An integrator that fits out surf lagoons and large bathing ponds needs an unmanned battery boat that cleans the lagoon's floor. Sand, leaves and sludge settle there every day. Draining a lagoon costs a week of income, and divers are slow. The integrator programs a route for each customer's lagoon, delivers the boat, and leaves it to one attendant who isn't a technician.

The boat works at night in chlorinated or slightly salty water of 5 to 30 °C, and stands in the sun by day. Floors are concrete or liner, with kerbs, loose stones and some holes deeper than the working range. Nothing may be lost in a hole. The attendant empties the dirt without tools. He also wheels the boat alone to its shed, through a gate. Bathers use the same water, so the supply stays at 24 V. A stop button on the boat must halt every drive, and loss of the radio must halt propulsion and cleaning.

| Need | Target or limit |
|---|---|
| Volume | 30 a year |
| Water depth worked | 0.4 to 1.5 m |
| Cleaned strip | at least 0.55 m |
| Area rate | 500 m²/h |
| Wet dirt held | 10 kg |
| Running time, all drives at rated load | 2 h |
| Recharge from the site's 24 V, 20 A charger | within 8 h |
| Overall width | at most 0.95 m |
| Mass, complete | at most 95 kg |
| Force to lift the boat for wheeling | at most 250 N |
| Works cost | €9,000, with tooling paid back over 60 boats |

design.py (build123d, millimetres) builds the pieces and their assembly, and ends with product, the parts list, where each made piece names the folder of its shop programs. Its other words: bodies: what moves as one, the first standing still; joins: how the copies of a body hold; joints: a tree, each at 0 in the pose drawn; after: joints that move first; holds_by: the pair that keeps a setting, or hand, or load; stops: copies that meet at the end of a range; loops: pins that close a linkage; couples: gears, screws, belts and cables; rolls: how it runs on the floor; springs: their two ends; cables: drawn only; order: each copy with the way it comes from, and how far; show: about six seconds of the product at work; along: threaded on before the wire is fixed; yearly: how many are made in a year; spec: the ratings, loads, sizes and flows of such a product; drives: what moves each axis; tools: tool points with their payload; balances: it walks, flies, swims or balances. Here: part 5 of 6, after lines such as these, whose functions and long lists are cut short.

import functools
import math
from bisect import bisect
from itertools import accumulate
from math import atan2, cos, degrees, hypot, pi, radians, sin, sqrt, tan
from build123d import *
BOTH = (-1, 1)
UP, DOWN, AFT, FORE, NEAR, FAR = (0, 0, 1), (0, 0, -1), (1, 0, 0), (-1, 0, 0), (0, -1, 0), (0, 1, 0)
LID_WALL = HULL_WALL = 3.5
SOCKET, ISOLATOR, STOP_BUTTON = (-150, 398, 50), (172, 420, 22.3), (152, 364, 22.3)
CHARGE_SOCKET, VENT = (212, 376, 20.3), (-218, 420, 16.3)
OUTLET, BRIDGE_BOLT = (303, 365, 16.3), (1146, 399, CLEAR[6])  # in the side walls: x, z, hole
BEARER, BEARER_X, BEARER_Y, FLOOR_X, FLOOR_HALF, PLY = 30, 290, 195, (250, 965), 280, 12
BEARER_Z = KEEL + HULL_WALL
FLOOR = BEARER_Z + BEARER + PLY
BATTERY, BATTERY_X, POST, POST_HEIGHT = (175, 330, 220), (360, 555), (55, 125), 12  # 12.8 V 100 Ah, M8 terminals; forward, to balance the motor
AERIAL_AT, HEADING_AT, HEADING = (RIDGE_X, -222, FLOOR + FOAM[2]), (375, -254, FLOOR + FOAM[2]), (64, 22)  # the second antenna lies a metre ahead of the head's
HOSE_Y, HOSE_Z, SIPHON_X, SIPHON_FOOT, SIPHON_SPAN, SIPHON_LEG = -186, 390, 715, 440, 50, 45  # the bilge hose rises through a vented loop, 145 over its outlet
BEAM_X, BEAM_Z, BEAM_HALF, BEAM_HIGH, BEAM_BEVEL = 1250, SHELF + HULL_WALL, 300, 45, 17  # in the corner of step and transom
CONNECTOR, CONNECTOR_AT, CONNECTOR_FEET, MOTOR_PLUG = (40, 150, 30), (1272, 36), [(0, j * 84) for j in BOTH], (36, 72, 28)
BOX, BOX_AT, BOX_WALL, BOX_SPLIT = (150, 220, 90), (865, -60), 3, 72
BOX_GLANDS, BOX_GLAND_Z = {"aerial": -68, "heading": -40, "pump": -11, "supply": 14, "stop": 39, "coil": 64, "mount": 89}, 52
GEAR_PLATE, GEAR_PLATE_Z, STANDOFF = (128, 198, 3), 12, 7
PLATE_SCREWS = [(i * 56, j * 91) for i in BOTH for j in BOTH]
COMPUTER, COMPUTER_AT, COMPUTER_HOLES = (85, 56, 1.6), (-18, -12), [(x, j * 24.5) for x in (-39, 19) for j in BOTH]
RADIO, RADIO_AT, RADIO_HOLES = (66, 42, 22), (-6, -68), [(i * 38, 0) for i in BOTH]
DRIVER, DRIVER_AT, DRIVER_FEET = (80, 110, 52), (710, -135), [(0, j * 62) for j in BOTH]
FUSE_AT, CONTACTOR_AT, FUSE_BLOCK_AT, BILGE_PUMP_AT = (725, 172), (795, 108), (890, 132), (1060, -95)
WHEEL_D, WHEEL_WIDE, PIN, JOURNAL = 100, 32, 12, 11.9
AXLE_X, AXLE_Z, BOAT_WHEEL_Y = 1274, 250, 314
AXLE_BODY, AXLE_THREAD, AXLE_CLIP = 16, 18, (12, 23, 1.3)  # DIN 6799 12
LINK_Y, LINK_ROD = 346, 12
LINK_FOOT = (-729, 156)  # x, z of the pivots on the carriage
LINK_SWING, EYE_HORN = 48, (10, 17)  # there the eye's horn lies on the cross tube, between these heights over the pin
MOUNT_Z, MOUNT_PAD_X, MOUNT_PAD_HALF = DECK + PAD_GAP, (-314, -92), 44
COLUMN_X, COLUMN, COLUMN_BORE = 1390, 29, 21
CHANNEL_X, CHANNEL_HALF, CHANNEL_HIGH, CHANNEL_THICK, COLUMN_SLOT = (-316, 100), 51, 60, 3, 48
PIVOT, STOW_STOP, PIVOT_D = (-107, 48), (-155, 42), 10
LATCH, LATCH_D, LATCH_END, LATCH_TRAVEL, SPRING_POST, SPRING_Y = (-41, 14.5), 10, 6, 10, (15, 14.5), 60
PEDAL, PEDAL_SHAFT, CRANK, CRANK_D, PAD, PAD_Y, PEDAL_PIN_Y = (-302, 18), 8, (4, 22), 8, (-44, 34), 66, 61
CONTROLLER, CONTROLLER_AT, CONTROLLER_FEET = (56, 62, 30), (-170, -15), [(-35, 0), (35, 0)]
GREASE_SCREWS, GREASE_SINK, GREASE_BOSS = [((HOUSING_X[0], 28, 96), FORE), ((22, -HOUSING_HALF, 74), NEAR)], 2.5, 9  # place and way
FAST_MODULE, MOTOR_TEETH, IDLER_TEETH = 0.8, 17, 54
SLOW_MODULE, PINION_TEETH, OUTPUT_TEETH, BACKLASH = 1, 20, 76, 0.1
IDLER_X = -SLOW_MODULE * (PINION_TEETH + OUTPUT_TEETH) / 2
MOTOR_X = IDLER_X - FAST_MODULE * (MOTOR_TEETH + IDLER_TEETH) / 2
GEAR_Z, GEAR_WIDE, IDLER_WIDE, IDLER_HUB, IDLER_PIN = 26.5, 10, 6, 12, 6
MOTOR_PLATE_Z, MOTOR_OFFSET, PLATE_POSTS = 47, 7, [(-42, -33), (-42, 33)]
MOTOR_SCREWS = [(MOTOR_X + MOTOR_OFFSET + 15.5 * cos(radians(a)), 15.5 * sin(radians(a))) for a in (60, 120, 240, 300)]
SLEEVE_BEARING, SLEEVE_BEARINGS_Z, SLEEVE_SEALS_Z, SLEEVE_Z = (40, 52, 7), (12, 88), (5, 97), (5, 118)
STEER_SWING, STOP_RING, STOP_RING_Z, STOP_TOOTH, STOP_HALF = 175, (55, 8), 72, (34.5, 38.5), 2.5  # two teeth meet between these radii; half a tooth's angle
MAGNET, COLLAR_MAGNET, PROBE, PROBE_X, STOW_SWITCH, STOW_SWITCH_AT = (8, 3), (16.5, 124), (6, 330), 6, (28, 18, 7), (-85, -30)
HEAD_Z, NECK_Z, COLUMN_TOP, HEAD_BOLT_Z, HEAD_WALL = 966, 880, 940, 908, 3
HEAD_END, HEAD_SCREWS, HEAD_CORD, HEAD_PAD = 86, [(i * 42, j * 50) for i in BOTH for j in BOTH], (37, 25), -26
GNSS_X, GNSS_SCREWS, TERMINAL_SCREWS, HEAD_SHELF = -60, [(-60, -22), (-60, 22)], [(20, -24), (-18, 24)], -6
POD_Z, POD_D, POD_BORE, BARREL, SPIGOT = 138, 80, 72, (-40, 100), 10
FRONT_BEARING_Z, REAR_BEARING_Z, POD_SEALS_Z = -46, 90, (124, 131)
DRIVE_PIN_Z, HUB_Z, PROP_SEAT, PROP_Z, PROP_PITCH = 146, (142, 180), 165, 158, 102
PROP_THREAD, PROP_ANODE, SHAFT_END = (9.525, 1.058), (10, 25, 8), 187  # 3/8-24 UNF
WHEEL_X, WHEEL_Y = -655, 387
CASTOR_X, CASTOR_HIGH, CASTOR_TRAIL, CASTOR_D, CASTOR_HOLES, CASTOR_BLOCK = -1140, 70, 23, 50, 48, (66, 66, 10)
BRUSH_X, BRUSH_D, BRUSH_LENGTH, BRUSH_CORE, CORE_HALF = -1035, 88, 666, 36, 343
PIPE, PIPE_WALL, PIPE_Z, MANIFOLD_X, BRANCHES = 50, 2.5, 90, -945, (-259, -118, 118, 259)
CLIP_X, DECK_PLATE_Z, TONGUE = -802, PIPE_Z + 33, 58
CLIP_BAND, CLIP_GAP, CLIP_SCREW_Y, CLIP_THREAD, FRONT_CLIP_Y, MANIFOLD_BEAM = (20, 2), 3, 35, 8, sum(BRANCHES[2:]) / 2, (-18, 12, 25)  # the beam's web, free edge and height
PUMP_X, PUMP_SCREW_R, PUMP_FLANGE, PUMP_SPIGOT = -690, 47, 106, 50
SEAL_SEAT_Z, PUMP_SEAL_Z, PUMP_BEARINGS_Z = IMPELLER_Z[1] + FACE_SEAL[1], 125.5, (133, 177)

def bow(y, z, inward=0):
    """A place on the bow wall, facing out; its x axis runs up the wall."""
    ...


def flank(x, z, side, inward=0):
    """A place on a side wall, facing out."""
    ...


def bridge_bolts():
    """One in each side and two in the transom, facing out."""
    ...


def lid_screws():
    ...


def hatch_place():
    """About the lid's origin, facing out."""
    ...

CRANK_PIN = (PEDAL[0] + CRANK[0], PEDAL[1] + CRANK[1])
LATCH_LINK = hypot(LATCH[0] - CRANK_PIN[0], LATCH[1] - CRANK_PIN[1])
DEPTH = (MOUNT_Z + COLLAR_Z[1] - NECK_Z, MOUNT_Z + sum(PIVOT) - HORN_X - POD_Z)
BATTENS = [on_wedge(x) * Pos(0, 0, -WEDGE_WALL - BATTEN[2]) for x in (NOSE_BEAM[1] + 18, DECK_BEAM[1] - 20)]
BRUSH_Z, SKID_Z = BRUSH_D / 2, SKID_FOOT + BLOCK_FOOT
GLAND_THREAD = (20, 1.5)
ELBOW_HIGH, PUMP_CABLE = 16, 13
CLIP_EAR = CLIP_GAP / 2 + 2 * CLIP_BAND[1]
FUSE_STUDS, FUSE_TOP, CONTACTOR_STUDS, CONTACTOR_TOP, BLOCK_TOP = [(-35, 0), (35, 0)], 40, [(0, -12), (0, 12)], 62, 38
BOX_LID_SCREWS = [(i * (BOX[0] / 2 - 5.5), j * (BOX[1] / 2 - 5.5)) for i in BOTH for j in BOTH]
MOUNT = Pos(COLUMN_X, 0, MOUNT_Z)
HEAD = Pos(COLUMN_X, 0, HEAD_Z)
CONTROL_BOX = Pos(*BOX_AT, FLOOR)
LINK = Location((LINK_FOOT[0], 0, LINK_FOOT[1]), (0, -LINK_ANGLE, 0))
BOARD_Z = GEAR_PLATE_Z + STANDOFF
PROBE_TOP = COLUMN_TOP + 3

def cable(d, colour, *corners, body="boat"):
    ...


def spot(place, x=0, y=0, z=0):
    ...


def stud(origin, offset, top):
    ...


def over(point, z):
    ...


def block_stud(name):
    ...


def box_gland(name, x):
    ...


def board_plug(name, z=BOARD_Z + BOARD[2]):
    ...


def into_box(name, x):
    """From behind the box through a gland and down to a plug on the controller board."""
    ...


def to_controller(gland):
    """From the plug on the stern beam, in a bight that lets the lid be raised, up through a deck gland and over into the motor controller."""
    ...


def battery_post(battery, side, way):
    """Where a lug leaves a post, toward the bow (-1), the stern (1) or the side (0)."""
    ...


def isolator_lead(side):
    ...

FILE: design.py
def boat_cables():
    """The long runs lie in the two ducts. The three to the mount are unplugged at the stern beam, so that the lid comes away with its motor."""
    inner, outer, ahead = BATTERY[1] / 2 + 15, BATTERY[1] / 2 + 31, FLOOR_X[0]
    fuse, contactor = [stud(FUSE_AT, s, FUSE_TOP) for s in FUSE_STUDS], [stud(CONTACTOR_AT, s, CONTACTOR_TOP) for s in CONTACTOR_STUDS]
    plus, minus, aerial = battery_post(0, 1, 0), battery_post(1, 1, 1), Pos(*AERIAL_AT)
    socket, outlet, behind = bow(*SOCKET[:2]), flank(*OUTLET[:2], -1), BOX_AT[0]
    driver, spout = [(DRIVER_AT[0] + side * 22, -inner, FLOOR + DRIVER[2]) for side in (1, -1)], (BILGE_PUMP_AT[0], BILGE_PUMP_AT[1] - 42, BEARER_Z + 32)
    legs, heading = [(SIPHON_X + side * SIPHON_SPAN / 2, HOSE_Y, SIPHON_FOOT) for side in BOTH], Pos(*HEADING_AT) * Pos(HEADING[0] / 2, 0, 5)
    hop = lambda a, b, z: (a, over(a, z), over(b, z), b)
    in_box = lambda x, y, z: spot(CONTROL_BOX, x, y, z)
    connector = lambda y: (CONNECTOR_AT[0] - CONNECTOR[0] / 2, y, BEAM_Z + BEAM_HIGH + CONNECTOR[2] / 2)
    to_stern = lambda a, y: (a, over(a, connector(y)[2]), connector(y))
    return [
        cable(9, "black", battery_post(0, -1, 1), battery_post(1, -1, -1)),
        cable(9, "red", plus, (plus[0], inner, plus[2]), (plus[0], inner, 392), (fuse[0][0], inner, 392), fuse[0]),
        cable(9, "red", *isolator_lead(-1), (ahead, outer, 378), (700, outer, 378), over(fuse[1], 378), fuse[1]),
        cable(9, "red", *isolator_lead(1), (ahead, outer, 362), (CONTACTOR_AT[0], outer, 362), over(contactor[1], 362), contactor[1]),
        cable(9, "red", *hop(contactor[0], block_stud("plus"), 345)),
        cable(9, "black", minus, over(block_stud("minus"), minus[2]), block_stud("minus")),
        cable(7, "red", (fuse[1][0] + 4, fuse[1][1], fuse[1][2] - 4), (block_stud("live")[0] - 3, block_stud("live")[1], fuse[1][2] - 4)),
        cable(5, "red", (contactor[1][0] + 4, contactor[1][1], contactor[1][2] - 2), over(block_stud("keyed"), contactor[1][2] - 2), block_stud("keyed")),
        cable(7, "black", spot(bow(*CHARGE_SOCKET[:2]), z=-22), spot(bow(*CHARGE_SOCKET[:2]), z=-45), (ahead, outer, 348), (840, outer, 348), over(block_stud("charge"), 348), block_stud("charge")),
        cable(5, "black", *hop((*BILGE_PUMP_AT, BEARER_Z + 78), block_stud("bilge"), 352)),
        cable(16, "white", spout, (spout[0], HOSE_Y, spout[2]), (spout[0], HOSE_Y, HOSE_Z), over(legs[1], HOSE_Z), legs[1]),
        cable(16, "white", legs[0], over(legs[0], HOSE_Z), (OUTLET[0], HOSE_Y, HOSE_Z), spot(outlet, z=-60), spot(outlet, z=-32)),
        cable(8, "red", *to_stern(block_stud("motor plus"), 80)),
        cable(8, "black", *to_stern(block_stud("motor minus"), 100)),
        *[cable(d, colour, *to_controller(k)) for k, (d, colour) in enumerate(((8, "red"), (7, "black"), (8, "black")))],
        cable(PUMP_CABLE, "black", block_stud("pump"), over(block_stud("pump"), 366), (765, 68, 366), over(driver[0], 366), driver[0]),
        cable(PUMP_CABLE, "black", driver[1], over(driver[1], 366), (ahead, -inner, 366), spot(socket, z=-70), spot(socket, z=-34)),
        cable(5, "black", block_stud("logic"), over(block_stud("logic"), 325), (behind + 140, block_stud("logic")[1], 325), *into_box("supply", 140)),
        cable(5, "black", spot(bow(*STOP_BUTTON[:2]), z=-47), spot(bow(*STOP_BUTTON[:2]), z=-62), (ahead, outer, 336), (behind + 128, outer, 336), *into_box("stop", 128)),
        cable(5, "black", (CONTACTOR_AT[0], CONTACTOR_AT[1] - 28, 280), (CONTACTOR_AT[0], 62, 280), (behind + 117, 62, 280), *into_box("coil", 117)),
        cable(7, "black", connector(58), (1150, *connector(58)[1:]), *into_box("mount", 200)),
        cable(5, "black", spot(aerial, 15, 0, 5), spot(aerial, 60, 0, 5), over(box_gland("aerial", 145), AERIAL_AT[2] + 5), box_gland("aerial", 145), box_gland("aerial", 20), in_box(20, RADIO_AT[1], GEAR_PLATE_Z + RADIO[2])),
        cable(5, "black", spot(heading), (behind + 160, *spot(heading)[1:]), over(box_gland("heading", 160), spot(heading)[2]), box_gland("heading", 160), box_gland("heading", 45),
              in_box(45, COMPUTER_AT[1] - 18, BOARD_Z + 9), in_box(COMPUTER_AT[0] + COMPUTER[0] / 2, COMPUTER_AT[1] - 18, BOARD_Z + 9)),
        cable(5, "black", (DRIVER_AT[0] + DRIVER[0] / 2, -inner, 280), (behind + 120, -inner, 280), *into_box("pump", 120)),
        cable(4.5, "grey", *hop(board_plug("computer"), in_box(COMPUTER_AT[0] - 28, COMPUTER_AT[1] + 23, BOARD_Z + COMPUTER[2] + 9), FLOOR + 48)),
        cable(4.5, "grey", *hop(in_box(COMPUTER_AT[0] + 33, COMPUTER_AT[1], BOARD_Z + COMPUTER[2] + 15), in_box(*RADIO_AT, GEAR_PLATE_Z + RADIO[2]), FLOOR + 54)),
        cable(4, "grey", *hop(spot(HEAD, -21, 10, HEAD_SHELF + 2), spot(HEAD, -45, 22, HEAD_SHELF + 2), HEAD_Z + 9), body="column"),
        cable(2.5, "grey", *hop((COLUMN_X + PROBE_X, 0, PROBE_TOP), spot(HEAD, 26, -12, HEAD_SHELF + 2), HEAD_Z + 6), body="column"),
        cable(3, "grey", *(spot(MOUNT, x, STOW_SWITCH_AT[1], CHANNEL_THICK + 4) for x in (STOW_SWITCH_AT[0] - STOW_SWITCH[0] / 2, CONTROLLER_AT[0] + CONTROLLER[0] / 2))),
        cable(3, "grey", *(spot(HEAD, HEAD_CORD[0] + 4, y, z) for y, z in ((HEAD_CORD[1], HEAD_PAD + 8), (HEAD_CORD[1], 0), (1, 0))), body="column"),
    ]


# ================================================================ product
def copies(name, first, last=None):
    """Name-1 to Name-first, or Name-first to Name-last."""
    return [f"{name}-{k}" for k in (range(first, last + 1) if last else range(1, first + 1))]


def ones(*names):
    return [f"{name}-1" for name in names]


def made(material, finish, *names):
    return {name: {"folder": name.lower().replace(" ", "_"), "material": material, "finish": finish} for name in names}


def standard(size, *names, finish="stainless steel"):
    return {name: {"bought": size, "finish": finish, **({"material": "stainless steel 316"} if finish == "stainless steel" else {})} for name in names}


def unit(name, material, finish, grams, *threads, **more):
    return {"bought": name, "material": material, "finish": finish, "grams": grams, **({"threads": list(threads)} if threads else {}), **more}


def thread(male, d, pitch, start, end):
    """From and to are points, or heights on the z axis."""
    start, end = (list(p) if isinstance(p, tuple) else [0, 0, p] for p in (start, end))
    return {"male": male, "d": d, "pitch": pitch, "from": start, "to": end}


def pairs(first, second, how):
    """Joins each of a list to one copy, or two lists in order."""
    return [[a, b, how] for a, b in zip(first, [second] * len(first) if isinstance(second, str) else second)]


def put(names, way=UP, travel=150):
    return {"put": [names] if isinstance(names, str) else names, "from": [round(c, 4) for c in way], "travel": travel}


def each_side(name, travel=150, per_side=1, first=1, inward=False):
    """The near copies from the near side and the far ones from the far side; inward ones from the middle."""
    return [put(copies(name, first + k * per_side, first + (k + 1) * per_side - 1), (FAR, NEAR)[k] if inward else (NEAR, FAR)[k], travel) for k in (0, 1)]


def begin(*names):
    return {"put": list(names)}


def group(name, steps, way=UP, travel=150):
    """Built aside, then put on."""
    return [{"group": name, "steps": steps}, put("@" + name, way, travel)]


def hinge(name, on, moves, point, axis, **more):
    return {"name": name, "type": "hinge", "on": on, "moves": moves, "at": list(point), "axis": list(axis), **more}


def on_mount(x, z, y=0):
    return [COLUMN_X + x, y, MOUNT_Z + z]


def pedal_swing():
    """The angle at which the latch bar has reached the end of its slots."""
    dx, dz, crank = LATCH[0] - LATCH_TRAVEL - PEDAL[0], LATCH[1] - PEDAL[1], hypot(*CRANK)
    return round(degrees(math.acos((crank**2 + dx**2 + dz**2 - LATCH_LINK**2) / (2 * crank * hypot(dx, dz))) + atan2(dz, dx) - atan2(CRANK[1], CRANK[0])), 1)


STEEL, BLACK, WHITE = "stainless steel 316", "black plastic", "white plastic"
ORANGE, GREY, PIPE_GREY, BLUE, RED = "#f5772a plastic", "#4a5866 plastic", "#565d63 plastic", "#2f9be0 plastic", "#b8322c plastic"
OUT, IN = tuple(bow(0, 0).z_axis.direction), tuple(-bow(0, 0).z_axis.direction)
FLANKS = [tuple(flank(0, 0, side).z_axis.direction) for side in BOTH]
BRIDGE_WAYS = [tuple(place.z_axis.direction) for place in bridge_bolts()]
WEDGE_DOWN = tuple(-BATTENS[0].z_axis.direction)
PEDAL_SWING = pedal_swing()

PIECES = {
    **made("ASA", GREY, "Hull"),
    **made("ASA", ORANGE, "Lid", "Lid frame", "Lid stop", "Wedge batten"),
    **made("ASA", "#e07f22 plastic", "Wedge"),
    **made("foam", "black rubber", "Lid gasket", "Housing gasket", "Head gasket"),
    **made("rubber EPDM", "black rubber", "Bracket pad", "Mount pad", "Suction mouth"),
    **made("foam", WHITE, "Buoyancy block", "Nose float"),

    **made("felt", "#8a8f7c", "Bag panel"),  # polyester filter felt
    **made("plywood", "plywood", "Floor board", "Battery chock"),
    **made("ash", "ash", "Bearer", "Stern beam"),
    **made("FR4", "green plastic", "Controller board"),
    **made("aluminium 5052-H32", "aluminium", "Gear plate", "Motor plate", "Motor bridge", "Stop ring"),
    **made("aluminium 5052-H32", "black paint", "Mount channel"),
    **made("aluminium 6061-T6", "black anodised", "Column", "Nose cone", "Tail housing", "Pump base", "Pump can"),
    **made("aluminium 6061-T6", "aluminium", "Output gear"),
    **made("brass C360", "brass", "Idler pinion", "Idler wheel", "Motor pinion"),
    **made("mild steel S235", "black paint", "Pod barrel", "Pod boss", "Skeg"),
    **made(STEEL, "stainless steel", "Side plate", "Cross tube", "Nose beam", "Deck beam", "Link lug", "Wheel axle", "Boat axle", "Axle bracket", "Backing plate", "Link rod", "Link eye"),
    **made(STEEL, "stainless steel", "Manifold beam", "Tether lug", "Block strap", "Brush stub", "Drive stub", "Pump shaft", "Pivot pin", "Latch bar", "Pedal shaft"),
    **made("acetal (POM)", BLACK, "Latch link"),
    **made("stainless steel 304", "stainless steel", "Latch spring"),
    **made("acetal (POM)", WHITE, "Castor block", "Brush block", "Skid", "Link bush", "Handle grip"),
    **made("PVC", PIPE_GREY, "Inner pipe", "Outer pipe", "Feed pipe", "Outlet tube", "Pickup", "Venturi"),
    **made("PA12", BLACK, "Near cover", "Far cover", "Module hood", "Horn", "Near pedal", "Far pedal", "Steering tub", "Steering cover", "Depth collar", "Head base", "Head cap"),
    **made("PA12", BLACK, "Propeller", "Volute", "Inlet bell", "Impeller", "Wheel pulley", "Brush pulley"),
    **standard("ISO7380 M3x6", "Board screw", "Radio screw", "Motor screw", "Reader screw"),
    **standard("ISO7380 M3x8", "Brush plate screw"),
    **standard("ISO7380 M4x8", "Gear plate screw"),
    **standard("ISO7380 M4x10", "Collar screw"),
    **standard("ISO7380 M4x12", "Wedge screw", "Stop ring screw"),
    **standard("ISO7380 M4x14", "Lid screw"),
    **standard("ISO7380 M4x25", "Box screw"),
    **standard("ISO7380 M5x20", "Socket screw"),
    **standard("ISO7380 M6x12", "Strap screw"),
    **standard("ISO7380 M6x16", "Bridge screw"),
    **standard("ISO7380 M6x20", "Castor screw", "Block screw", "Mount screw"),
    **standard("ISO7380 M6x25", "Anode screw"),
    **standard("ISO7380 M8x10", "Clip screw"),
    **standard("ISO4762 M5x12", "Cover screw"),
    **standard("ISO4762 M5x20", "Pump screw", "Spring post"),
    **standard("ISO4762 M5x45", "Head bolt"),
    **standard("ISO4762 M6x65", "Bracket screw"),
    **standard("ISO4026 M3x3", "Pinion screw"),
    **standard("ISO4026 M6x8", "Foot screw"),
    **standard("TAPPING 2.9x6.5", "Grease screw"),
    **standard("TAPPING 2.9x9.5", "Module screw"),
    **standard("TAPPING 3.5x13", "Bell screw", "Feed screw", "Motor plate screw", "Head screw"),
    **standard("TAPPING 3.5x22", "Pulley screw"),
    **standard("TAPPING 4.2x13", "Hood screw", "Horn screw"),
    **standard("TAPPING 4.2x16", "Fixing screw", "Connector screw"),
    **standard("TAPPING 4.2x22", "Housing screw"),
    **standard("WOOD 4x30", "Floor screw"),
    **standard("ISO7040 M5", "Socket nut", "Head nut"),
    **standard("ISO7040 M8", "Impeller nut"),
    **standard("ISO7040 M10", "Axle nut", "Pin nut"),
    **standard("ISO4035 M5", "Post nut"),
    **standard("ISO4032 M6", "Clamp nut"),
    **standard("ISO7089 M8", "Impeller washer"),
    **standard("ISO7089 M12", "Wheel washer", "Link washer"),
    **standard("ISO2338 3x16", "Pedal pin"),
    **standard("ISO2338 3x20", "Impeller pin"),
    **standard("ISO2338 4x28", "Drive pin"),
    **standard("ISO2338 6x28", "Idler pin"),
    **standard("DIN6799 5", "Latch clip"),
    **standard("DIN6799 8", "Pivot clip"),
    **standard("DIN6799 12", "Bracket clip"),
    **standard("STUD M4x12", "Controller stud"),
    **standard("ISO10511 M4", "Controller nut"),
    **standard("CLINCH M5", "Cover clinch nut"),
    **standard("CLINCH M6", "Bridge clinch nut", "Bridge nut", "Castor nut", "Anode nut"),  # of the hardened kind that clinches in stainless sheet
    **standard("STANDOFF M3x10", "Standoff"),
    **standard("INSERT M4x8", "Lid insert", "Wedge insert", finish="brass"),
    **standard("INSERT M5x7", "Volute insert", finish="brass"),
    **standard("BEARING 608", "Pump upper inner ring", "Pump upper outer ring", finish="steel"),
    **standard("BEARING 6000", "Pod front inner ring", "Pod front outer ring", finish="steel"),
    **standard("BEARING 6001", "Pump lower inner ring", "Pump lower outer ring", "Pod rear inner ring", "Pod rear outer ring", finish="steel"),
    **standard("MAGNET 8x3", "Switch magnet", finish="steel"),  # potted in epoxy
    **standard("ORING 26.5x1.5", "Foot ring", finish="black rubber"),
    **standard("ORING 29x2", "Neck ring", finish="black rubber"),
    **standard("ORING 49x3", "Feed ring", finish="black rubber"),
    **standard("ORING 67x2", "Pump ring", finish="black rubber"),
    **standard("ORING 69x2", "Pod ring", finish="black rubber"),
    **{name: unit("sealed stainless ball bearing S6808-2RS 40 x 52 x 7", "stainless steel 420", "stainless steel", grams) for name, grams in (("Sleeve inner ring", 11), ("Sleeve outer ring", 22))},
    **{name: unit("lip seal NBR 12 x 22 x 7", "rubber NBR", "black rubber", 3) for name in ("Pump seal", "Pod seal")},
    # The face seal meets the grit; the room between it and the lip seal is packed with grease.
    **{name: unit("mechanical seal for a 12 mm shaft, silicon carbide faces, NBR bellows, 6 bar", material, finish, grams) for name, material, finish, grams in
       (("Face seal", "rubber NBR", "black rubber", 12), ("Seal seat", "ceramic", "dark grey plastic", 4), ("Seat cup", "rubber NBR", "black rubber", 1))},
    "Pod wave washer": unit("wave spring washer for bearing 6001, 27.6 x 23 x 0.3, 40 N", "spring steel", "bright steel", 0.4, flexible=True),
    "Pump wave washer": unit("wave spring washer for bearing 608, 21.6 x 17.8 x 0.3, 30 N", "spring steel", "bright steel", 0.3, flexible=True),
    "Rod pin": unit("slotted spring pin ISO 8752 4 x 20, stainless", "stainless spring steel 301", "stainless steel", 1.2),
    "Pulley pin": unit("slotted spring pin ISO 8752 3 x 30, stainless", "stainless spring steel 301", "stainless steel", 1),
    "Brush belt": unit("round drive belt 4 mm, polyurethane, endless, 870 long", "TPU", "green rubber", 13, flexible=True),  # stretched by 7 %, to 19 N; it slips if the brush jams
    "Column key": unit("parallel key DIN 6885 A 6 x 6 x 25", STEEL, "stainless steel", 7),
    "Column bung": unit("rubber sealing insert 21 with three holes", "rubber EPDM", "black rubber", 5),
    "Frame anode": unit("zinc disc anode 70 x 15", "zinc", "zinc steel", 400),
    "Propeller anode": unit("zinc propeller anode 25 x 8 for a 3/8 inch shaft", "zinc", "zinc steel", 23),
    "Sleeve seal": unit("lip seal NBR 40 x 52 x 5", "rubber NBR", "black rubber", 7),
    "Tie bolt": unit("through bolt M5 x 160", STEEL, "stainless steel", 27, thread(True, 5, 0.8, -135, -160)),
    **{name: unit("bonded seal M5, 5.7 x 10 x 1", STEEL, "stainless steel", 0.4) for name in ("Tie seal", "Head seal", "Socket seal")},
    **{name: unit("bonded seal M6, 6.7 x 11 x 1", STEEL, "stainless steel", 0.5) for name in ("Bracket seal", "Bridge seal", "Mount seal")},
    "Cord grommet": unit("rubber grommet 14 x 12 for a 3 mm panel", "rubber EPDM", "black rubber", 0.3),
    "Lead grommet": unit("rubber grommet 7 x 5 for a 3 mm panel", "rubber EPDM", "black rubber", 0.2),
    "Cable duct": unit("cable duct 37 x 75 with lid, 200 long", "PVC", PIPE_GREY, 90),
    **{name: unit("R-clip 3 mm for a 12 mm pin", "stainless spring steel 301", "stainless steel", 7, flexible=True) for name in ("Wheel clip", "Axle clip")},
    "Link pin": unit("shoulder screw ISO 7379 12 x 30, M10", STEEL, "stainless steel", 50, thread(True, 10, 1.5, -16, -2.5)),
    "Wing screw": unit("wing screw DIN 316 M6 x 25", STEEL, "blackened steel", 12, thread(True, 6, 1, 0, -25)),
    "Propeller nut": unit("nylon-insert nut 3/8-24 UNF", STEEL, "stainless steel", 8, thread(False, *PROP_THREAD, 0, 8.5)),
    "Wheel centre": unit("wheel 100 x 32, nylon with polyurethane tread, 12 bore", "PA6", "#d9dcd8 plastic", 135),
    "Wheel tread": unit("wheel 100 x 32, nylon with polyurethane tread, 12 bore", "TPU", "#9c3a32 plastic", 60),
    **{name: unit("stainless swivel castor 50 mm, plate 60 x 60", material, finish, grams) for name, material, finish, grams in
       (("Castor plate", STEEL, "stainless steel", 75), ("Castor fork", STEEL, "stainless steel", 85), ("Castor wheel", "PA6", WHITE, 40))},
    "Brush roller": unit("roller brush 88 x 666, polypropylene bristles", "PP", "#cfd6d2 plastic", 1100),
    "Pipe tee": unit("PVC pressure tee 50 mm", "PVC", PIPE_GREY, 170),
    "Pipe elbow": unit("PVC pressure elbow 50 mm", "PVC", PIPE_GREY, 125),
    "Pipe clip": unit("stainless two-screw pipe clamp 50 mm with M8 boss, 1 kN", STEEL, "stainless steel", 52, thread(False, CLIP_THREAD, 1.25, DECK_PLATE_Z - PIPE_Z, PIPE / 2),
                      *[thread(False, 6, 1, (0, side * CLIP_SCREW_Y, CLIP_GAP / 2), (0, side * CLIP_SCREW_Y, CLIP_EAR)) for side in BOTH]),
    "Clip strap": unit("stainless two-screw pipe clamp 50 mm with M8 boss, 1 kN", STEEL, "stainless steel", 33),
    "Neck band": unit("quick-release band clamp 60 mm with over-centre lever", STEEL, "stainless steel", 32),
    "Tail clip": unit("slide-on bag clip 140 mm", "PP", "light grey plastic", 12),
    "Mouth band": unit("worm-drive hose clamp 25 to 40", STEEL, "stainless steel", 17),
    "Flap valve": unit("end-of-pipe flap valve with 50 mm solvent socket", "PVC", PIPE_GREY, 28),
    **{name: unit("frameless brushless motor 70 x 18, 24 V 400 W, 1.25 N m", "electrical steel M270-35A", "steel", grams) for name, grams in (("Pump stator", 300), ("Pump rotor", 85))},
    **{name: unit("permanent-magnet DC motor kit 24 V 470 W, 2.5 N m", material, finish, grams, *threads) for name, material, finish, grams, *threads in
       (("Pod magnet", "sintered steel", "dark grey plastic", 195), ("Armature", "electrical steel M270-35A", "copper", 1050), ("Brush plate", "bakelite", "brown plastic", 45),
        ("Armature shaft", STEEL, "stainless steel", 230, thread(True, *PROP_THREAD, SHAFT_END, PROP_SEAT - 2)))},
    "Steering motor": unit("gear motor 37 mm, 24 V 8 W, 60 rpm, 0.5 N m", "zinc", "zinc steel", 190, *[thread(False, 3, 0.5, (x - MOTOR_X, y, 0), (x - MOTOR_X, y, 4)) for x, y in MOTOR_SCREWS]),
    "Steering motor shaft": unit("gear motor 37 mm, 24 V 8 W, 60 rpm, 0.5 N m", "steel C45", "steel", 6),
    **{name: unit("absolute magnetic ring encoder 45 x 64, 5 V 0.1 W, analogue output", material, finish, grams) for name, material, finish, grams in
       (("Encoder ring", "aluminium 6061-T6", "dark grey plastic", 40), ("Encoder reader", "PA6-GF30", BLACK, 6))},
    "Motor controller": unit("potted DC motor controller 24 V 50 A", "aluminium A380", BLACK, 220),
    **{name: unit("heavy-duty connector, 2 poles of 70 A and 12 of 10 A, surface housing and latched hood, IP65", "PA6-GF30", BLACK, grams) for name, grams in (("Motor socket", 170), ("Motor plug", 90))},
    "Pump driver": unit("potted sensorless brushless driver 24 V 30 A with heat sink", "aluminium 6063-T6", "aluminium", 480),
    "Route computer": unit("single-board computer 5 V 5 W with inertial sensor and CAN port", "FR4", "green plastic", 55),
    "Radio modem": unit("radio modem 868 MHz, 5 V 0.5 W", "ABS", BLACK, 55),
    "Aerial": unit("dipole aerial 868 MHz with self-adhesive foot", "ABS", BLACK, 30),
    "GNSS receiver": unit("RTK satellite receiver with patch antenna, CAN node, 5 V 0.6 W", "FR4", "green plastic", 45),
    "Heading receiver": unit("RTK satellite receiver for moving-base heading, with antenna and self-adhesive foot, USB, 5 V 0.6 W", "ABS", BLACK, 75),
    "Depth switch": unit("reed-chain position switch in a 6 x 330 tube, closed from 15 to 220 mm above its tip, 5 V 0.1 A", STEEL, "stainless steel", 28),
    "Stow switch": unit("potted reed switch with self-adhesive foot, 5 V 0.1 A, IP67", "PA6-GF30", BLACK, 6),
    "Head terminals": unit("terminal block 50 A on a carrier with a CAN splitter", "FR4", "green plastic", 50),
    "Battery": unit("LiFePO4 battery 12.8 V 100 Ah with protection board and thermistor, M8 terminals", "ABS", BLACK, 12500),
    "Battery strap": unit("lashing strap 25 mm with cam buckle", "fabric", BLACK, 70, flexible=True),
    "Main fuse": unit("fuse holder with 80 A fuse, 32 V", "PA6-GF30", BLACK, 90),
    "Contactor": unit("sealed contactor 100 A, coil 24 V 4 W", "PA6-GF30", BLACK, 320),
    "Fuse block": unit("fuse block 32 V with three feeds, 40, 30, 20, 5 and 3 A fuses and minus bar", "PA6-GF30", BLACK, 330),
    "Bilge pump": unit("automatic bilge pump 24 V 25 W", "ABS", WHITE, 260),
    "Bilge outlet": unit("hull fitting M16 with 14 mm hose tail", STEEL, "stainless steel", 55, thread(True, 16, 1.5, 0, -14)),
    "Vented loop": unit("vented loop for 14 mm hose, with air valve and mounting plate", "PA6-GF30", WHITE, 48),
    **{name: unit("flush inspection hatch 220 x 460 with seal and two quarter-turn latches", "ASA", ORANGE, grams) for name, grams in (("Hatch frame", 140), ("Hatch cover", 340))},  # painted to match the lid
    "Vent plug": unit("membrane vent M16", "PA6", BLACK, 6, thread(True, 16, 1.5, 0, -10)),
    "Wall nut": unit("lock nut M16 x 1.5", "PA6", BLACK, 1, thread(False, 16, 1.5, 0, 4.5)),
    **{name: unit("cable gland M16 x 1.5, IP68", "PA6", BLACK, 7, thread(True, 16, 1.5, 0, -8)) for name in ("Deck gland", "Box gland")},
    "Cord grip": unit("rubber cord grip for a 12 mm cord", "rubber EPDM", "black rubber", 7),
    "Elbow gland": unit("elbow cable gland M20 x 1.5, IP68", "PA6", BLACK, 20, thread(True, *GLAND_THREAD, 0, -9)),
    "Control box": unit("polycarbonate box IP67 150 x 220 x 90", "PC", "light grey plastic", 400,
                        *[thread(False, 4, 0.7, (x, y, z), (x, y, z - deep)) for spots, z, deep in ((PLATE_SCREWS, GEAR_PLATE_Z - GEAR_PLATE[2], 7.5), (BOX_LID_SCREWS, BOX_SPLIT, 9)) for x, y in spots],
                        *[thread(False, 16, 1.5, (BOX[0] / 2, y, BOX_GLAND_Z), (BOX[0] / 2 - BOX_WALL, y, BOX_GLAND_Z)) for y in BOX_GLANDS.values()]),
    "Box lid": unit("polycarbonate box IP67 150 x 220 x 90", "PC", "light grey plastic", 160),
    "Pump socket": unit("panel socket IEC 60309-2, extra-low voltage, 3 poles 32 A, IP67, with flap and plug cap", "PA6", BLUE, 190),
    "Plug cap": unit("panel socket IEC 60309-2, extra-low voltage, 3 poles 32 A, IP67, with flap and plug cap", "TPE", BLACK, 25),
    "Pump plug": unit("plug IEC 60309-2, extra-low voltage, 3 poles 32 A, IP67", "PA6", BLUE, 230),  # its three poles carry the pump's three phases, at 24 V
    "Isolator": unit("battery isolator switch 24 V 100 A with key", "PA6-GF30", BLACK, 110, thread(True, 22, 1.5, 20, -HULL_WALL)),
    "Isolator key": unit("battery isolator switch 24 V 100 A with key", "PA6", RED, 9),
    "Isolator nut": unit("panel nut M22 x 1.5", "PA6", BLACK, 4, thread(False, 22, 1.5, 0, 9)),
    "Stop button": unit("emergency stop switch 22 mm, 24 V 3 A, IP67", "PA6", BLACK, 35, thread(True, 22, 1.5, 0, -14)),
    "Stop head": unit("emergency stop switch 22 mm, 24 V 3 A, IP67", "PA6", RED, 8),
    "Stop nut": unit("thin panel nut M22 x 1.5", "PA6", BLACK, 2, thread(False, 22, 1.5, 0, 6)),
    "Charge socket": unit("capped charging socket M20, 30 V 20 A, IP68", "PA6", BLACK, 22, thread(True, 20, 1.5, 0, -22)),
    "Charge nut": unit("lock nut M20 x 1.5", "PA6", BLACK, 1.5, thread(False, 20, 1.5, 0, 5)),
    "Rope knot": unit("stopper knot in polyester rope 6 mm", "fabric", "#a8342e", 2),
}
PIECES["Wheel axle"]["threads"] = [thread(True, 10, 1.5, -AXLE_THREAD, -2.5)]

BODIES = {
    "carriage": ["Side plate-1"],
    **{name: [f"Wheel centre-{k}", f"Wheel tread-{k}"] for k, name in ((1, "near wheel"), (3, "near boat wheel"), (4, "far boat wheel"))},
    "far wheel": ["Wheel centre-2", "Wheel tread-2", "Wheel pulley-1", *copies("Pulley screw", 3)],
    "castor fork": ["Castor fork-1"],
    "castor wheel": ["Castor wheel-1"],
    "brush": ones("Brush roller", "Brush stub", "Drive stub", "Brush pulley", "Pulley pin"),
    "impeller": ones("Pump shaft", "Pump rotor", "Pump lower inner ring", "Pump upper inner ring", "Face seal", "Impeller pin", "Impeller", "Impeller washer", "Impeller nut"),
    **{name: [f"Link rod-{k + 1}", *copies("Link eye", 2 * k + 1, 2 * k + 2), *copies("Rod pin", 2 * k + 1, 2 * k + 2), *copies("Link bush", 4 * k + 1, 4 * k + 4)] for k, name in enumerate(("near link", "far link"))},
    "boat": [*ones("Hull", "Lid", "Lid frame", "Lid stop", "Lid gasket", "Stern beam", "Motor bridge", "Pump socket", "Plug cap", "Pump plug", "Isolator", "Isolator nut", "Isolator key", "Stop button", "Stop head", "Stop nut", "Charge socket", "Charge nut"),
             *ones("Hatch frame", "Hatch cover", "Vented loop", "Heading receiver", "Stow switch"),
             *ones("Vent plug", "Bilge outlet", "Floor board", "Battery chock", "Main fuse", "Contactor", "Fuse block", "Bilge pump", "Control box", "Box lid", "Gear plate", "Controller board"),
             *ones("Route computer", "Pump driver", "Radio modem", "Aerial", "Motor socket", "Motor plug", "Handle grip", "Mount pad", "Mount channel", "Motor controller", "Module hood", "Near cover", "Far cover"),
             *[copy for name, count in {
                 "Rope knot": 2, "Link washer": 4, "Axle clip": 2, "Lid screw": len(lid_screws()), "Axle bracket": 2, "Backing plate": 2, "Bracket pad": 2, "Bracket screw": 4, "Bracket clip": 4, "Bridge clinch nut": 4, "Bridge screw": 4, "Bridge nut": 4,
                 "Bracket seal": 4, "Bridge seal": 4, "Mount seal": 4, "Socket seal": 4, "Cable duct": 2, "Boat axle": 2, "Lid insert": len(lid_screws()), "Connector screw": 2,
                 "Socket screw": 4, "Socket nut": 4, "Wall nut": 5, "Bearer": 2, "Floor screw": 6, "Buoyancy block": 2, "Battery": 2, "Battery strap": 2, "Fixing screw": 12, "Box screw": 4,
                 "Box gland": len(BOX_GLANDS), "Gear plate screw": 4, "Standoff": 8, "Board screw": 8, "Radio screw": 2, "Mount screw": 4, "Deck gland": 3, "Controller stud": 2, "Controller nut": 2, "Hood screw": 2, "Horn": 2,
                 "Horn screw": 4, "Cover screw": 4, "Cover clinch nut": 4, "Pivot pin": 2, "Pivot clip": 4, "Spring post": 2, "Post nut": 4, "Latch spring": 2}.items() for copy in copies(name, count)]],
    "pedals": [*ones("Pedal shaft", "Near pedal", "Far pedal"), *copies("Pedal pin", 2)],
    "near latch link": ["Latch link-1"],
    "far latch link": ["Latch link-2"],
    "latch": ["Latch bar-1", *copies("Latch clip", 2)],
    "housing": [*ones("Steering tub", "Steering cover", "Housing gasket", "Cord grommet", "Lead grommet", "Cord grip", "Idler pin", "Motor plate", "Steering motor", "Encoder reader", "Switch magnet"), *copies("Housing screw", 4), *copies("Grease screw", 2), *copies("Reader screw", 2),
                *copies("Sleeve outer ring", 2), *copies("Sleeve seal", 2), *copies("Motor plate screw", 2), *copies("Motor screw", 4)],
    "sleeve": [*ones("Output gear", "Encoder ring", "Depth collar", "Column key", "Wing screw", "Clamp nut", "Stop ring"), "Switch magnet-2", *copies("Sleeve inner ring", 2), *copies("Collar screw", 2), *copies("Stop ring screw", 2)],
    "idler": ones("Idler pinion", "Idler wheel"),
    "motor shaft": ones("Steering motor shaft", "Motor pinion", "Pinion screw"),
    "column": [*ones("Column", "Head base", "Head cap", "Head bolt", "Head nut", "GNSS receiver", "Depth switch", "Head terminals", "Pod barrel", "Pod boss", "Skeg", "Nose cone", "Tail housing", "Brush plate", "Pod front outer ring", "Pod rear outer ring"),
               *ones("Foot ring", "Foot screw", "Column bung", "Neck ring", "Head gasket", "Pod wave washer"),
               "Cord grip-2", *copies("Head screw", 4), *copies("Module screw", 4), *[copy for name in ("Pod magnet", "Pod ring", "Brush plate screw", "Pod seal", "Tie seal", "Tie bolt", "Head seal") for copy in copies(name, 2)]],
    "propeller": ones("Armature", "Armature shaft", "Pod front inner ring", "Pod rear inner ring", "Drive pin", "Propeller", "Propeller anode", "Propeller nut"),
}

# Screws in metal threads without a nylon insert get medium threadlocker. Glue is solvent cement on PVC and ASA, retaining compound or epoxy on
# bearings, magnets, wood, foam, the column and the link rods, polyurethane sealant on the hatch, and the adhesive backing on gaskets, aerials and the stow switch.
# A nut, stud or standoff that is pressed into sheet is clinched.
JOINS = [
    *[[plate, beam, "weld"] for plate in copies("Side plate", 2) for beam in ones("Cross tube", "Nose beam", "Deck beam", "Manifold beam")], *pairs(copies("Link lug", 2), "Cross tube-1", "weld"),
    ["Tether lug-1", "Deck beam-1", "weld"],
    *pairs(ones("Pod boss", "Skeg"), "Pod barrel-1", "weld"), ["Column-1", "Pod boss-1", "glue"],
    *pairs(copies("Castor nut", 4), "Nose beam-1", "press"), ["Anode nut-1", "Deck beam-1", "press"],
    *pairs(copies("Inner pipe", 2), "Pipe tee-2", "glue"), ["Feed pipe-1", "Pipe tee-2", "glue"], *pairs(copies("Outer pipe", 2), copies("Pipe elbow", 2), "glue"),
    *[join for name in ("Inner pipe", "Outer pipe") for join in pairs(copies(name, 2), ["Pipe tee-1", "Pipe tee-3"], "glue")],
    *[join for others in (["Pipe elbow-1", "Pipe tee-1", "Pipe tee-3", "Pipe elbow-2"], copies("Pickup", 4), copies("Outlet tube", 4)) for join in pairs(copies("Venturi", 4), others, "glue")],
    *pairs(copies("Flap valve", 4), copies("Outlet tube", 4), "glue"), *[join for name in ("Mouth band", "Pickup") for join in pairs(copies(name, 4), copies("Suction mouth", 4), "clamp")],
    *[join for name in ("Pipe clip", "Clip strap") for join in pairs(copies(name, 6), copies("Outlet tube", 4) + copies("Outer pipe", 2), "clamp")],
    *pairs(copies("Bag panel", 8)[::2], copies("Bag panel", 8)[1::2], "sew"),
    *[[f"{name}-{k // 2 + 1}", f"Bag panel-{k + 1}", "clamp"] for name in ("Neck band", "Tail clip") for k in range(8)], *[[f"Bag panel-{k + 1}", f"Outlet tube-{k // 2 + 1}", "clamp"] for k in range(8)],
    *pairs(ones("Brush stub", "Drive stub"), "Brush roller-1", "press"), *pairs(ones("Drive stub", "Brush pulley"), "Pulley pin-1", "press"), *pairs(copies("Volute insert", 4), "Volute-1", "press"),
    *pairs(ones("Pump seal", "Seat cup"), "Pump base-1", "press"), ["Pump lower outer ring-1", "Pump base-1", "glue"], *pairs(ones("Pump lower inner ring", "Pump upper inner ring", "Face seal", "Impeller pin"), "Pump shaft-1", "press"),
    ["Pump rotor-1", "Pump shaft-1", "glue"], ["Pump stator-1", "Pump can-1", "glue"],
    *[[f"Link bush-{k + 1}", f"Link eye-{k // 2 + 1}", "press"] for k in range(8)],
    *[[f"{name}-{k + 1}", f"Link rod-{k // 2 + 1}", how] for name, how in (("Link eye", "glue"), ("Rod pin", "press")) for k in range(4)], *pairs(copies("Rod pin", 4), copies("Link eye", 4), "press"),
    *pairs(copies("Lid insert", len(lid_screws())), "Lid frame-1", "press"), *[[f"Wedge insert-{k + 1}", f"Wedge batten-{k // 4 + 1}", "press"] for k in range(8)],
    *pairs(ones("Aerial", "Heading receiver", "Vented loop"), "Buoyancy block-1", "glue"), ["Hatch frame-1", "Lid-1", "glue"], ["Nose float-1", "Wedge-1", "glue"],
    *pairs(copies("Switch magnet", 2), ones("Steering tub", "Depth collar"), "glue"), ["Stow switch-1", "Mount channel-1", "glue"], ["Depth switch-1", "Column bung-1", "press"],
    *pairs(ones("Lid", "Lid stop", "Lid gasket"), "Lid frame-1", "glue"), *pairs([*copies("Bearer", 2), *ones("Stern beam", "Bilge pump")], "Hull-1", "glue"), *pairs([*copies("Buoyancy block", 2), "Battery chock-1"], "Floor board-1", "glue"),
    *pairs(copies("Battery strap", 2), copies("Battery", 2), "tie"), *pairs(copies("Cable duct", 2), copies("Buoyancy block", 2), "glue"),
    *pairs([*copies("Bridge clinch nut", 4), *copies("Bridge nut", 4)], "Motor bridge-1", "press"), *pairs(copies("Standoff", 8), "Gear plate-1", "press"), *pairs([*copies("Controller stud", 2), *copies("Cover clinch nut", 4)], "Mount channel-1", "press"),
    *pairs(ones("Pump plug", "Plug cap"), "Pump socket-1", "press"),  # the plug is locked by its bayonet ring, and the cap's strap is buttoned on a stud
    *pairs(copies("Wedge batten", 2), "Wedge-1", "glue"), ["Housing gasket-1", "Steering cover-1", "glue"], ["Head gasket-1", "Head cap-1", "glue"], ["Column bung-1", "Column-1", "press"], ["Encoder ring-1", "Output gear-1", "glue"],
    *pairs(copies("Wheel clip", 2), copies("Wheel axle", 2), "clamp"), *pairs(copies("Axle clip", 2), copies("Boat axle", 2), "clamp"),
    *pairs(copies("Pedal pin", 2), "Pedal shaft-1", "press"),
    ["Sleeve outer ring-1", "Steering tub-1", "glue"], *pairs(copies("Sleeve seal", 2), ones("Steering tub", "Steering cover"), "press"),
    *pairs(copies("Sleeve inner ring", 2), "Output gear-1", "press"), ["Idler pin-1", "Motor plate-1", "press"], ["Idler wheel-1", "Idler pinion-1", "press"],
    *pairs(copies("Pod magnet", 2), "Pod barrel-1", "glue"), ["Pod front outer ring-1", "Nose cone-1", "glue"], *pairs(copies("Pod seal", 2), "Tail housing-1", "press"),
    *pairs(ones("Pod front inner ring", "Pod rear inner ring", "Drive pin"), "Armature shaft-1", "press"),
]

FRAME_STEPS = [
    begin("Side plate-1"), put("Cross tube-1", FAR), *group("deck beam", [begin("Deck beam-1"), put("Anode nut-1")], FAR), *group("nose beam", [begin("Nose beam-1"), put(copies("Castor nut", 4))], FAR),
    put("Manifold beam-1", FAR), put("Side plate-2", FAR), put(copies("Link lug", 2), AFT), put("Tether lug-1"),
    put("Castor block-1", DOWN), put(ones("Castor plate", "Castor fork", "Castor wheel"), DOWN), put(copies("Castor screw", 4), DOWN),
    *each_side("Wheel axle"), *each_side("Axle nut", 60, inward=True),
    put(["Wheel centre-1", "Wheel tread-1"], NEAR), *group("far wheel", [begin("Wheel centre-2", "Wheel tread-2"), put("Wheel pulley-1", NEAR), put(copies("Pulley screw", 3), NEAR)], FAR),
    *each_side("Wheel washer"), put(copies("Wheel clip", 2), AFT),
    put(copies("Skid", 2), DOWN), put(["Block strap-2", "Block strap-4"], DOWN), put(copies("Block screw", 3, 4), NEAR), put(copies("Block screw", 7, 8), FAR),
    put("Frame anode-1", DOWN), put("Anode screw-1", DOWN),
    put(copies("Pipe clip", 6), DOWN), put(copies("Clip screw", 6)),
]
SUCTION_STEPS = [
    {"group": "manifold", "steps": [
        begin("Pipe tee-2"), *each_side("Inner pipe"), put("Pipe tee-1", NEAR), put("Pipe tee-3", FAR), *each_side("Outer pipe"), *each_side("Pipe elbow"),
        put(["Feed pipe-1", *copies("Venturi", 4)], AFT), put(copies("Pickup", 4), DOWN), put(copies("Outlet tube", 4), AFT), put(copies("Flap valve", 4), AFT)]},
    put("@manifold", DOWN), put(copies("Clip strap", 6), DOWN), put(copies("Strap screw", 12), DOWN),
    *group("volute", [begin("Volute-1"), put(copies("Volute insert", 4)), {"put": ["Feed ring-1"], "in_place": "opened"}], AFT, 260), put("Feed screw-1", DOWN),
    *group("pump motor", [
        begin("Pump base-1"), put("Pump seal-1"), put(ones("Seal seat", "Seat cup"), DOWN), put("Pump ring-1"),
        *group("pump shaft", [  # both bearings are pressed on by their inner rings; the lower one then slides into the base, on retaining compound
            begin("Pump shaft-1"), put(ones("Pump lower inner ring", "Pump lower outer ring"), DOWN), put("Pump rotor-1"), put(ones("Pump upper inner ring", "Pump upper outer ring"))]),
        put("Pump wave washer-1"), put("Face seal-1", DOWN), put("Impeller pin-1", AFT),
        *group("pump can", [begin("Pump can-1"), put("Pump stator-1", DOWN), put("Elbow gland-1")])]),
    put(copies("Pump screw", 4)), *[put(copy, DOWN) for copy in ones("Impeller", "Impeller washer", "Impeller nut", "Inlet bell")], put(copies("Bell screw", 3), DOWN),
    *group("brush", [begin("Brush roller-1"), put("Brush stub-1", NEAR), put("Drive stub-1", FAR), *each_side("Brush block"), put("Brush pulley-1", FAR), put("Pulley pin-1", AFT)], DOWN),
    put(["Block strap-1", "Block strap-3"]), put(copies("Block screw", 2), NEAR), put(copies("Block screw", 5, 6), FAR), {"put": ["Brush belt-1"], "in_place": "wound"},
    *group("wedge", [begin("Wedge-1"), put([*copies("Wedge batten", 2), "Nose float-1"], WEDGE_DOWN), put(copies("Wedge insert", 8), WEDGE_DOWN)]), put(copies("Wedge screw", 8), WEDGE_DOWN, 200),
    *[step for k in range(1, 5) for step in group(f"mouth {k}", [begin(f"Suction mouth-{k}"), put(f"Mouth band-{k}")], DOWN)],
    *[step for k in range(4) for step in group(f"bag {k + 1}", [begin(f"Bag panel-{2 * k + 1}"), put(f"Bag panel-{2 * k + 2}", DOWN), put(f"Neck band-{k + 1}", FORE), put(f"Tail clip-{k + 1}", FAR, 200)], AFT, 650)],
]
HULL_STEPS = [
    begin("Hull-1"), put([*copies("Bearer", 2), *ones("Stern beam", "Bilge pump")], UP, 300), put(copies("Backing plate", 2), UP, 300), put(copies("Bracket pad", 2), DOWN), put(copies("Axle bracket", 2), DOWN),
    put(copies("Bracket seal", 4), DOWN), put(copies("Bracket screw", 4), DOWN), *each_side("Boat axle", 200), put(copies("Bracket clip", 4), DOWN, 40), put(["Wheel centre-3", "Wheel tread-3"], NEAR), put(["Wheel centre-4", "Wheel tread-4"], FAR),
    put(ones("Pump socket", "Plug cap"), OUT), put(ones("Stop button", "Stop head"), OUT), put(copies("Socket seal", 4), OUT), put([*copies("Socket screw", 4), *ones("Charge socket", "Vent plug")], OUT),
    put("Isolator-1", IN), put("Isolator nut-1", OUT), put("Isolator key-1", OUT),
    put([*copies("Socket nut", 4), *ones("Stop nut", "Charge nut", "Wall nut")], IN), put("Bilge outlet-1", FLANKS[0]), put("Wall nut-2", [-c for c in FLANKS[0]]),
    put("Handle grip-1", OUT), put(copies("Rope knot", 2), IN),
    put("Floor board-1", UP, 300), put(copies("Floor screw", 6), UP, 300), put(["Battery chock-1", *copies("Buoyancy block", 2), *ones("Main fuse", "Contactor", "Fuse block", "Pump driver")], UP, 300),
    *group("control box", [
        begin("Control box-1"), put(copies("Box gland", len(BOX_GLANDS)), AFT),
        *group("gear plate", [begin("Gear plate-1"), put(copies("Standoff", 8), DOWN), put("Radio modem-1"), put(copies("Radio screw", 2))]),
        put(copies("Gear plate screw", 4)), put(ones("Controller board", "Route computer")), put(copies("Board screw", 8)), put("Box lid-1"), put(copies("Box screw", 4))], UP, 300),
    put(copies("Fixing screw", 12), UP, 300), put(copies("Cable duct", 2), UP, 300), put(copies("Battery", 2), UP, 300), {"put": copies("Battery strap", 2), "in_place": "tied"},
    put(ones("Aerial", "Heading receiver", "Vented loop")), put(ones("Motor socket", "Motor plug")), put(copies("Connector screw", 2)),
    *group("bridge", [begin("Motor bridge-1"), put(copies("Bridge clinch nut", 4), DOWN),
                      *[{"put": [f"Bridge nut-{k}"], "path": [[round(-25 * c, 2) for c in way], [0, 0, -100]]} for k, way in enumerate(BRIDGE_WAYS, 1)]]),
    *[put(f"{name}-{k}", way) for k, way in enumerate(BRIDGE_WAYS, 1) for name in ("Bridge seal", "Bridge screw")],
    *group("lid", [begin("Lid-1"), put("Lid frame-1", DOWN), put(copies("Lid insert", len(lid_screws())), DOWN), put(ones("Lid stop", "Lid gasket"), DOWN), put(copies("Deck gland", 3)), put(copies("Wall nut", 3, 5), DOWN),
                   put(ones("Hatch frame", "Hatch cover"), tuple(hatch_place().z_axis.direction))]), put(copies("Lid screw", len(lid_screws())), DOWN, 300),
]
STEERING_STEPS = [  # both bearings are pressed on by their inner rings, against the sleeve's far end; the idler's pin comes out with the motor's plate
    begin("Steering tub-1"), put(ones("Cord grommet", "Lead grommet"), FORE), put(ones("Sleeve seal", "Switch magnet"), DOWN),
    *group("sleeve", [begin("Output gear-1"), put(["Sleeve inner ring-1", "Sleeve outer ring-1"], DOWN)]),
    *group("idler", [begin("Idler pinion-1"), put("Idler wheel-1")]),
    *group("steering motor", [begin("Motor plate-1"), put("Idler pin-1", DOWN), put(ones("Steering motor", "Steering motor shaft")), put(copies("Motor screw", 4), DOWN), put("Motor pinion-1", DOWN), put("Pinion screw-1", FORE)]),
    put(copies("Motor plate screw", 2)), put(ones("Encoder ring", "Encoder reader")), put(copies("Reader screw", 2)), put("Stop ring-1"), *each_side("Stop ring screw"), put(["Sleeve inner ring-2", "Sleeve outer ring-2"]),
    *group("steering cover", [begin("Steering cover-1"), put("Housing gasket-1", DOWN), *[put(f"Grease screw-{k}", way) for k, (_, way) in enumerate(GREASE_SCREWS, 1)]]),
    put(copies("Housing screw", 4), DOWN), put(["Sleeve seal-2", "Cord grip-1"]),
]
POD_STEPS = [  # both bearings are pressed on by their inner rings; the commutator goes between the brushes in the open, and the barrel over both
    begin("Nose cone-1"), put("Pod ring-1", AFT), put("Brush plate-1", AFT), put(copies("Brush plate screw", 2), AFT),
    *group("armature", [begin(*ones("Armature", "Armature shaft")), put(ones("Pod front inner ring", "Pod front outer ring"), FORE), put(ones("Pod rear inner ring", "Pod rear outer ring"), AFT)], AFT),
    *group("barrel", [begin("Pod barrel-1"), put("Pod boss-1"), put("Skeg-1", DOWN), put(copies("Pod magnet", 2), AFT)], AFT, 250),
    *group("tail", [begin("Tail housing-1"), put("Pod ring-2", FORE), put("Pod wave washer-1", FORE), put("Pod seal-1", AFT), put("Pod seal-2", AFT)], AFT),
    put(copies("Tie seal", 2), AFT), put(copies("Tie bolt", 2), AFT, 250), put("Drive pin-1"), *[put(copy, AFT) for copy in ones("Propeller", "Propeller anode", "Propeller nut")],
    *group("column", [begin("Column-1"), put("Foot ring-1", DOWN), put("Column bung-1"), put("Depth switch-1", UP, 400)]), put("Foot screw-1", FAR),
]
MOUNT_STEPS = [
    put("Mount pad-1"),
    *group("channel", [
        begin("Mount channel-1"), put(copies("Controller stud", 2), DOWN),
        *[step for k, way in enumerate((NEAR, FAR), 1) for step in (
            *group(f"spring post {k}", [begin(f"Spring post-{k}"), put(f"Post nut-{k}", [-c for c in way])], way),
            {"put": [f"Post nut-{k + 2}", *copies("Cover clinch nut", 2 * k - 1, 2 * k)], "path": [[0, -10 * way[1], 0], [0, 0, 80]]})]]),
    put(copies("Mount seal", 4)), put(copies("Mount screw", 4)), put(ones("Motor controller", "Stow switch")), put(copies("Controller nut", 2)), put(copies("Horn", 2)), *each_side("Horn screw", per_side=2),
    *group("steering", STEERING_STEPS), put([*copies("Pivot pin", 2), "Latch bar-1", "Pedal shaft-1"], NEAR, 200), put(copies("Pivot clip", 4), FORE, 25),
    put("Module hood-1"), *each_side("Hood screw"), *each_side("Latch link"), put(copies("Latch clip", 2), FORE, 25),
    put("Near pedal-1", NEAR), put("Far pedal-1", FAR), put(copies("Pedal pin", 2)), put(copies("Latch spring", 2)),
    *group("pod", POD_STEPS, DOWN, 850), put("Column key-1", FAR), put("Depth collar-1", UP, 350), put("Switch magnet-2", AFT, 40), *each_side("Collar screw"), put("Clamp nut-1", FAR), put("Wing screw-1", NEAR),
    *group("head base", [begin("Head base-1"), {"put": ["Neck ring-1"], "in_place": "opened"}, put("Cord grip-2", DOWN)]), *each_side("Head seal"), put("Head bolt-1", NEAR), put("Head nut-1", FAR), put(ones("GNSS receiver", "Head terminals")), put(copies("Module screw", 4)),
    *group("head cap", [begin("Head cap-1"), put("Head gasket-1", DOWN)]), put(copies("Head screw", 4), DOWN, 60), put("Near cover-1", NEAR), put("Far cover-1", FAR), *each_side("Cover screw", per_side=2),
]
ALONG_LINK, OVER_LINK = tuple(LINK.x_axis.direction), tuple(LINK.z_axis.direction)
LINK_STEPS = [
    *each_side("Link washer"),
    *[step for k, way in enumerate((NEAR, FAR)) for step in group(f"link {k + 1}", [
        begin(f"Link rod-{k + 1}"),
        *[step for n, end in ((2 * k + 1, -1), (2 * k + 2, 1)) for step in (
            put(f"Link eye-{n}", [end * c for c in ALONG_LINK]), put(f"Rod pin-{n}", OVER_LINK), put(f"Link bush-{2 * n - 1}", FAR), put(f"Link bush-{2 * n}", NEAR))]], way)],
    *each_side("Link washer", first=3), put(copies("Axle clip", 2), AFT),
]

product = {
    "name": "Lagoon cleaning robot",
    "yearly": 30,
    "pieces": PIECES,
    "bodies": BODIES,
    "joins": JOINS,
    "joints": [
        *[hinge(name, "carriage", name, (WHEEL_X, side * WHEEL_Y, WHEEL_D / 2), NEAR) for name, side in (("near wheel", -1), ("far wheel", 1))],
        hinge("castor swivel", "carriage", "castor fork", (CASTOR_X, 0, CASTOR_HIGH), UP),
        hinge("castor wheel", "castor fork", "castor wheel", (CASTOR_X + CASTOR_TRAIL, 0, CASTOR_D / 2), NEAR),
        hinge("brush", "carriage", "brush", (BRUSH_X, 0, BRUSH_Z), NEAR),
        hinge("pump", "carriage", "impeller", (PUMP_X, 0, PUMP_BEARINGS_Z[0]), DOWN),
        # Both ends of the links turn freely: the water's depth sets their angle. At 45 degrees the tether is taut, and the carriage then settles on the lower eyes' horns.
        hinge("lower pivot", "carriage", "near link", (LINK_FOOT[0], -LINK_Y, LINK_FOOT[1]), NEAR, range=[0, LINK_SWING], holds_by="load"),
        hinge("far lower pivot", "carriage", "far link", (LINK_FOOT[0], LINK_Y, LINK_FOOT[1]), NEAR),
        hinge("upper pivot", "near link", "boat", (AXLE_X, -LINK_Y, AXLE_Z), FAR, range=[0, LINK_SWING], holds_by="load", after={"lower pivot": LINK_SWING}),
        *[hinge(name, "boat", name, (AXLE_X, side * BOAT_WHEEL_Y, AXLE_Z), NEAR) for name, side in (("near boat wheel", -1), ("far boat wheel", 1))],
        hinge("pedal", "boat", "pedals", on_mount(*PEDAL), NEAR, range=[0, PEDAL_SWING]),
        *[hinge(name, "pedals", name, on_mount(*CRANK_PIN, side * CHANNEL_HALF), NEAR) for name, side in (("near latch link", -1), ("far latch link", 1))],
        hinge("latch", "near latch link", "latch", on_mount(*LATCH, -CHANNEL_HALF), NEAR),
        hinge("stow", "boat", "housing", on_mount(*PIVOT), NEAR, range=[0, 90], after={"pedal": PEDAL_SWING, "steer": 90}, holds_by=["Latch bar-1", "Steering tub-1"]),
        hinge("steer", "housing", "sleeve", on_mount(0, GEAR_Z), UP, range=[-STEER_SWING, STEER_SWING]),
        hinge("idler", "housing", "idler", on_mount(IDLER_X, GEAR_Z), UP),
        hinge("steering motor", "housing", "motor shaft", on_mount(MOTOR_X, MOTOR_PLATE_Z), UP),
        {"name": "depth", "type": "slide", "on": "sleeve", "moves": "column", "at": on_mount(0, SLEEVE_Z[1]), "axis": list(UP), "range": list(DEPTH),
         "after": {"steer": 90, "lower pivot": 10, "upper pivot": 10}, "holds_by": ["Depth collar-1", "Column-1"]},
        hinge("propeller", "column", "propeller", (COLUMN_X + REAR_BEARING_Z, 0, POD_Z), AFT),
    ],
    "loops": [{"between": ["far link", "boat"], "at": [AXLE_X, LINK_Y, AXLE_Z], "axis": list(FAR)},
              {"between": ["far latch link", "latch"], "at": on_mount(*LATCH, CHANNEL_HALF), "axis": list(FAR)},
              {"between": ["boat", "latch"], "type": "slot", "at": on_mount(*LATCH), "axis": list(FAR), "along": list(AFT)}],
    "couples": [{"follows": "idler", "drive": "steer", "ratio": -OUTPUT_TEETH / PINION_TEETH, "between": ["Idler pinion-1", "Output gear-1"]},
                {"follows": "steering motor", "drive": "idler", "ratio": -IDLER_TEETH / MOTOR_TEETH, "between": ["Motor pinion-1", "Idler wheel-1"]},
                {"follows": "brush", "drive": "far wheel", "between": ["Brush pulley-1", "Wheel pulley-1"], "belt": "Brush belt-1"}],
